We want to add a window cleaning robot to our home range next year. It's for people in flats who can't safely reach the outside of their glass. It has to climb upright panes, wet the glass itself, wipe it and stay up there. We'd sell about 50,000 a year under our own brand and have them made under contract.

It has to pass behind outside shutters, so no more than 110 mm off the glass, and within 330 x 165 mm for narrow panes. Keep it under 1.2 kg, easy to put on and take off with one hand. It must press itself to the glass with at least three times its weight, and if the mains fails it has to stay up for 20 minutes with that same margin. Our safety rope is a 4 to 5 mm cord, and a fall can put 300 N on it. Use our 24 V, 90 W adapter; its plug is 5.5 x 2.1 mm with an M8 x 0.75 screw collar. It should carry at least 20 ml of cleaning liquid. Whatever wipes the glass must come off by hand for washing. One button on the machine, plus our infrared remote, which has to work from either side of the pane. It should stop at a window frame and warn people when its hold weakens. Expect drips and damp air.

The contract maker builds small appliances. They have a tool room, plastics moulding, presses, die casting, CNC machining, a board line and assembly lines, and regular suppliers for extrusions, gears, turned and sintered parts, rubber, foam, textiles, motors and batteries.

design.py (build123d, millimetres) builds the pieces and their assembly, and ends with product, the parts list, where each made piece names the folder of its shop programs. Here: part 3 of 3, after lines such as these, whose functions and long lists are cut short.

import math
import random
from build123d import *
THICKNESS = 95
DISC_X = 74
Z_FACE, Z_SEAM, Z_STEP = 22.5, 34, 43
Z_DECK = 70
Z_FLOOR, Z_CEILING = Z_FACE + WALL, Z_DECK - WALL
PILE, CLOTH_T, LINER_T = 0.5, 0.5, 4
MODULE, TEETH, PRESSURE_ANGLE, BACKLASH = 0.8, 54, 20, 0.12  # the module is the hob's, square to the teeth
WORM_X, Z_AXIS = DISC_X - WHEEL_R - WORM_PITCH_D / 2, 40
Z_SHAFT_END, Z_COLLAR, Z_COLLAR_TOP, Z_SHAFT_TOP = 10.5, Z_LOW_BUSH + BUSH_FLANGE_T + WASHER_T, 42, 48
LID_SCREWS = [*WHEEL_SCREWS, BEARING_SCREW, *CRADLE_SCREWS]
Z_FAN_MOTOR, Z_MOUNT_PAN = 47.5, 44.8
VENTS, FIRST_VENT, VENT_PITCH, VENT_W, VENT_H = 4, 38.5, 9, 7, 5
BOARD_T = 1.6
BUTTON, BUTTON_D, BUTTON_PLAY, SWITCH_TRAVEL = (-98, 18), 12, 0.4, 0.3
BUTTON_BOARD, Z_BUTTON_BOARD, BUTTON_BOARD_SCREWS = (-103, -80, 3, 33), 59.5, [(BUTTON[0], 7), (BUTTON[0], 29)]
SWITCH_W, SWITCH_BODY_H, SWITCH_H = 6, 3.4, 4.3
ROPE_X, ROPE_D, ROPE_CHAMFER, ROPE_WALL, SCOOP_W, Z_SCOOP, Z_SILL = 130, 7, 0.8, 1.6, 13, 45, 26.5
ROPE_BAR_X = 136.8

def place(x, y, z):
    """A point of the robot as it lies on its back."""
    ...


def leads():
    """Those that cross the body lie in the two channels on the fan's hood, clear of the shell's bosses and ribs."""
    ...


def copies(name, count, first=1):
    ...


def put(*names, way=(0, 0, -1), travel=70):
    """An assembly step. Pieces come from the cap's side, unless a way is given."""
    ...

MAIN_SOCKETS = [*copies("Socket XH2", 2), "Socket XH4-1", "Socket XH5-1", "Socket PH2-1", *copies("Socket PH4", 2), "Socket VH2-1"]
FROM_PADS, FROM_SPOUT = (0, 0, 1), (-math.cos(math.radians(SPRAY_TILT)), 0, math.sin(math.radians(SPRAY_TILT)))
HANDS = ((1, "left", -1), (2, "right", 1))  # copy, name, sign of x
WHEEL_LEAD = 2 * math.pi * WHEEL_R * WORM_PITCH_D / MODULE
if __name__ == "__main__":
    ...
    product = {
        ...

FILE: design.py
        "joints": [
            *[{"name": f"{hand} disc", "type": "hinge", "on": "frame", "moves": f"{hand} disc", "at": place(s * DISC_X, 0, Z_COLLAR), "axis": [0, 0, 1]}
                for _, hand, s in HANDS],
            *[{"name": f"{hand} worm", "type": "hinge", "on": "frame", "moves": f"{hand} worm", "at": place(s * WORM_X, 0, Z_AXIS), "axis": [0, -s, 0]}
                for _, hand, s in HANDS],
            {"name": "fan", "type": "hinge", "on": "frame", "moves": "fan", "at": place(0, 0, Z_FAN_MOTOR), "axis": [0, 0, 1]},
            {"name": "button", "type": "slide", "on": "frame", "moves": "button", "at": place(*BUTTON, Z_CEILING), "axis": [0, 0, 1],
             "range": [0, BUTTON_PLAY + SWITCH_TRAVEL], "holds_by": "hand"},
            {"name": "plunger", "type": "slide", "on": "frame", "moves": "plunger", "at": place(*BUTTON, Z_BUTTON_BOARD + BOARD_T + SWITCH_H),
             "axis": [0, 0, 1], "range": [0, SWITCH_TRAVEL]},
        ],
        "followers": [{"joint": "plunger", "between": ["Switch plunger-1", "Button-1"], "toward": -1}],  # sprung by its own dome
        "stops": [{"joint": "button", "at": 0, "between": ["Button-1", "Shell-1"]},
                  {"joint": "plunger", "at": SWITCH_TRAVEL, "between": ["Switch plunger-1", "Switch-1"]}],
        "couples": [{"follows": f"{hand} worm", "drive": f"{hand} disc", "ratio": -TEETH, "between": [f"Worm-{k}", f"Worm wheel-{k}"]} for k, hand, _ in HANDS],
        # The greased mesh (lead angle 6.4 degrees, friction 0.07) passes 0.59, with the ball bearing 0.57. So a disc gets
        # 30 mN m x 54 x 0.57 = 0.9 N m at 3800 / 54 = 70 rpm; its bridge limits the current at 1.9 N m. The discs wipe in turn.
        # The wheel's teeth then bear 24 MPa, and 52 MPa in a stall, which the controller ends at once.
        # Each gearbox's standpipe draws 0.25 l/s of clean air through its motor; the mean loss of 5 W warms that air by 17 K.
        # At 21700 rpm the blade tips run at 77 m/s and raise 3300 Pa without losses, at 3.5 l/s of leak and cooling air. Of that 2800 Pa
        # reach the pads, for 13 mN m and 39 W: 61 N on the two, six times the weight.
        # On the battery the controller holds 2000 Pa, four times the weight, with 18300 rpm and 26 W in all: 27 minutes from 12 Wh,
        # or 22 from aged cells with 80 % of that.
        # Once the drives together take over 35 W it stops the charge, and it keeps the two within 45 W. It keeps the body within 45 degrees
        # of level, and spins the scrubbing pad the way that lifts the body.
        "drives": [
            *[{"joint": f"{hand} disc", "by": [f"Drive motor-{k}", f"Drive rotor-{k}"], "rated": 0.9, "peak": 1.9, "speed": 420} for k, hand, _ in HANDS],
            {"joint": "fan", "by": ["Fan motor-1", "Fan rotor-1"], "rated": 0.015, "peak": 0.03, "speed": 135000},
        ],
        "tools": [{"on": f"Pad-{k}", "at": place(s * DISC_X, 0, PILE), "payload_kg": 0.1} for k, _, s in HANDS],
        # Rails: 24 V 3.75 A from the adapter at the power socket (supply lead, two pins of J1 a pole, fuse F1); 14.8 V 2.5 A from the battery
        # (battery lead with thermistor, two pins of J2 a pole, fuse F2, switch Q4); D1 and D2 join them to the motor rail; 3.3 V 0.6 A from U2;
        # 8 V for the gate driver U10 from U11; 16.8 V 0.5 A charge from U7, full in 2.5 hours. The controller reads the pack's voltage and its
        # charging current: it ends the charge, shows it, won't climb on a low pack, and sounds the buzzer before the pack is empty.
        # It measures the adapter's voltage too, and takes under 20 V for a power cut.
        # Right and left drive motors, 0.9 A, 1.8 A peak: bridges U5 and U6 with current shunts, motor leads at J3 and J4.
        # Fan motor, 2.8 A, pulsed down to 14.4 V: Q1 with D3, cut off pulse by pulse at 6.1 A by U9; fan lead at J5 (10 A).
        # Atomiser: Q2 with L2, atomiser lead at J6.
        # Button and its lamp: button lead at J7; the button is a controller input and, through D8, also takes both bridges' limit down to 0.2 A,
        # at which the discs stop. The fan runs on until 5 s after a long press, so that the robot doesn't fall.
        # Status lamp and remote receiver toward the glass: side board lead at J8. Gyro with accelerometer U3 and pressure sensor U4 (tube to the chamber): I2C of U1.
        # A worm at rest holds itself, and its bridge shorts its motor, so there are no brakes; the gyro stands for encoders.
        # Where a lead is soldered on, a bead of silicone takes its strain
        "cables": leads(),
        "order": [
            put("Base-1"),
            put("Lamp window-2", "Battery tape-1"),
            {"group": "cover", "steps": [put("Chamber cover-1"), put("Bush-1", "Bush-2", travel=25), put("Chamber gasket-1", way=FROM_PADS, travel=25)]},
            put("@cover"),
            put(*copies("Cover screw", 8), "Thrust washer-1", "Thrust washer-2", "Pressure tube-1"),

            *[step for k, hand, s in HANDS for step in (
                {"group": f"{hand} motor", "steps": [
                    put(f"Drive motor-{k}", f"Drive rotor-{k}"), put(f"Worm-{k}", way=(0, s, 0), travel=15),
                    put(f"Bearing inner ring-{k}", f"Bearing outer ring-{k}", way=(0, s, 0), travel=10), put(f"Worm clip-{k}", way=(-s, 0, 0), travel=10)]},
                put(f"@{hand} motor"),
                {"group": f"{hand} wheel", "steps": [put(f"Output shaft-{k}"), put(f"Worm wheel-{k}", travel=15)]},  # moulded on
                {**put(f"@{hand} wheel", travel=45), "lead": WHEEL_LEAD, "at": place(s * DISC_X, 0, Z_AXIS)},
                {"group": f"{hand} lid", "steps": [put(f"Gear lid-{k}"), put(f"Bush-{k + 2}", way=FROM_PADS, travel=15)]},
                put(f"@{hand} lid"))],  # over a dose of grease
            put(*copies("Lid screw", 2 * len(LID_SCREWS))),
            {"group": "impeller", "steps": [
                put("Impeller hub-1"), put("Impeller-1", travel=10),  # moulded on
                put("Impeller shroud-1", way=FROM_PADS, travel=10)]},
            {"group": "fan", "steps": [
                put("Fan mount-1"), put("Fan motor-1", "Fan rotor-1"),
                put(*copies("Fan motor screw", 2), "Fan gasket-1", way=FROM_PADS, travel=20), put("@impeller", way=FROM_PADS, travel=20)]},
            put("@fan"),
            put("Fan hood-1"),
            put(*copies("Hood screw", 4)),
            {"group": "main board", "steps": [put("Main board-1"), put(*MAIN_SOCKETS, travel=15), put("Pressure sensor-1", way=FROM_PADS, travel=15)]},
            put("@main board"),
            {"group": "side board", "steps": [put("Side board-1"), put("Socket PH4-3", travel=15)]},
            put("@side board"),
            put(*copies("Board screw", 4), *copies("Small screw", 2)),
            {"group": "tank", "steps": [
                put("Tank-1"), {"put": ["Wick-1"], "in_place": "threaded"},  # laid in, its tip fed through the port
                put("Tank lid-1", travel=10), put("Filler gasket-1", travel=15),
                *[put(name, way=FROM_SPOUT, travel=15) for name in ("Atomiser seal-1", "Atomiser-1", "Atomiser seal-2", "Nozzle-1")]]},
            put("@tank"),
            put("Battery-1"),
            put(*copies("Plug XH2", 2), "Plug PH2-1", "Plug PH4-2", "Plug PH4-3"),
            put("Plug VH2-1", way=(0, -1, 0), travel=9),
            {"group": "button board", "steps": [put("Button board-1"), put("Switch-1", "Switch plunger-1", travel=10)]},
            {"group": "shell", "steps": [  # power socket and button board come with their leads on
                put("Shell-1"), put("Cap-1", travel=25),
                put(*copies("Cap screw", 4), "Power socket-1", "Lamp window-1", "Button-1", way=FROM_PADS, travel=45), put("Socket nut-1", travel=25),
                put("@button board", way=FROM_PADS, travel=45), put(*copies("Small screw", 2, 3), way=FROM_PADS, travel=45)]},
            put("Plug XH4-1", "Plug PH4-1"),  # the shell's two leads, while the shell is held over the base
            put("Plug XH5-1"),  # the battery's
            put("@shell"),
            put(*copies("Shell screw", 6), "Disc seal-1", "Disc seal-2", "Label-1", way=FROM_PADS),
            put("Tank plug-1", travel=30),
            *[put(*copies(name, 2), way=FROM_PADS, travel=30) for name in ("Disc", "Disc washer", "Disc screw")],
            *[step for k, hand, _ in HANDS for step in (
                {"group": f"{hand} pad", "steps": [
                    put(f"Pad ring-{k}"), put(f"Pad liner-{k}", way=FROM_PADS, travel=10), {"put": [f"Pad-{k}"], "in_place": "opened"}]},
                put(f"@{hand} pad", way=FROM_PADS, travel=30))],
        ],
        "show": [
            {"move": {"button": BUTTON_PLAY + SWITCH_TRAVEL}, "seconds": 0.3},
            {"move": {"button": 0}, "seconds": 0.3},
            {"light": True, "seconds": 0.2},
            {"move": {"fan": 1440}, "seconds": 0.8, "steady": True},
            {"move": {"fan": 3600, "left disc": 200, "right disc": -60}, "seconds": 1.2},
            {"move": {"fan": 5760, "left disc": 140, "right disc": 140}, "seconds": 1.2},
            {"move": {"fan": 7920, "left disc": -60, "right disc": 200}, "seconds": 1.2},
            {"move": {"fan": 10080, "left disc": 0, "right disc": 0}, "seconds": 1.2},
        ],
        "spec": {
            "size": [296, 148, THICKNESS],
            "grams": 1000,
            "volts": 24, "watts": 90, "run_hours": 0.33,
            # The bore is the narrowest slit, round the impeller's rim; the passage has about 200 mm2 or more
            "flows": [{"of": "air", "bar": 0.03, "bore": 2, "in": place(s * (DISC_X + 30), 0, Z_SHAFT_END + 1),
                       "out": place(s * (FIRST_VENT + VENT_PITCH), s * 34.5, Z_DECK + 2)} for _, _, s in HANDS],
            "loads": [
                *[{"joint": f"{hand} disc", "newton_metres": 1.9} for _, hand, _ in HANDS],
                # A fall into the safety rope, whose loop goes round the bar at the shell's end.
                {"on": "Shell-1", "newtons": 300, "way": [1, 0, 0], "at": place((ROPE_X + ROPE_D / 2 + ROPE_BAR_X) / 2, 0, (Z_SEAM + Z_SCOOP) / 2)},
            ],
        },
    }
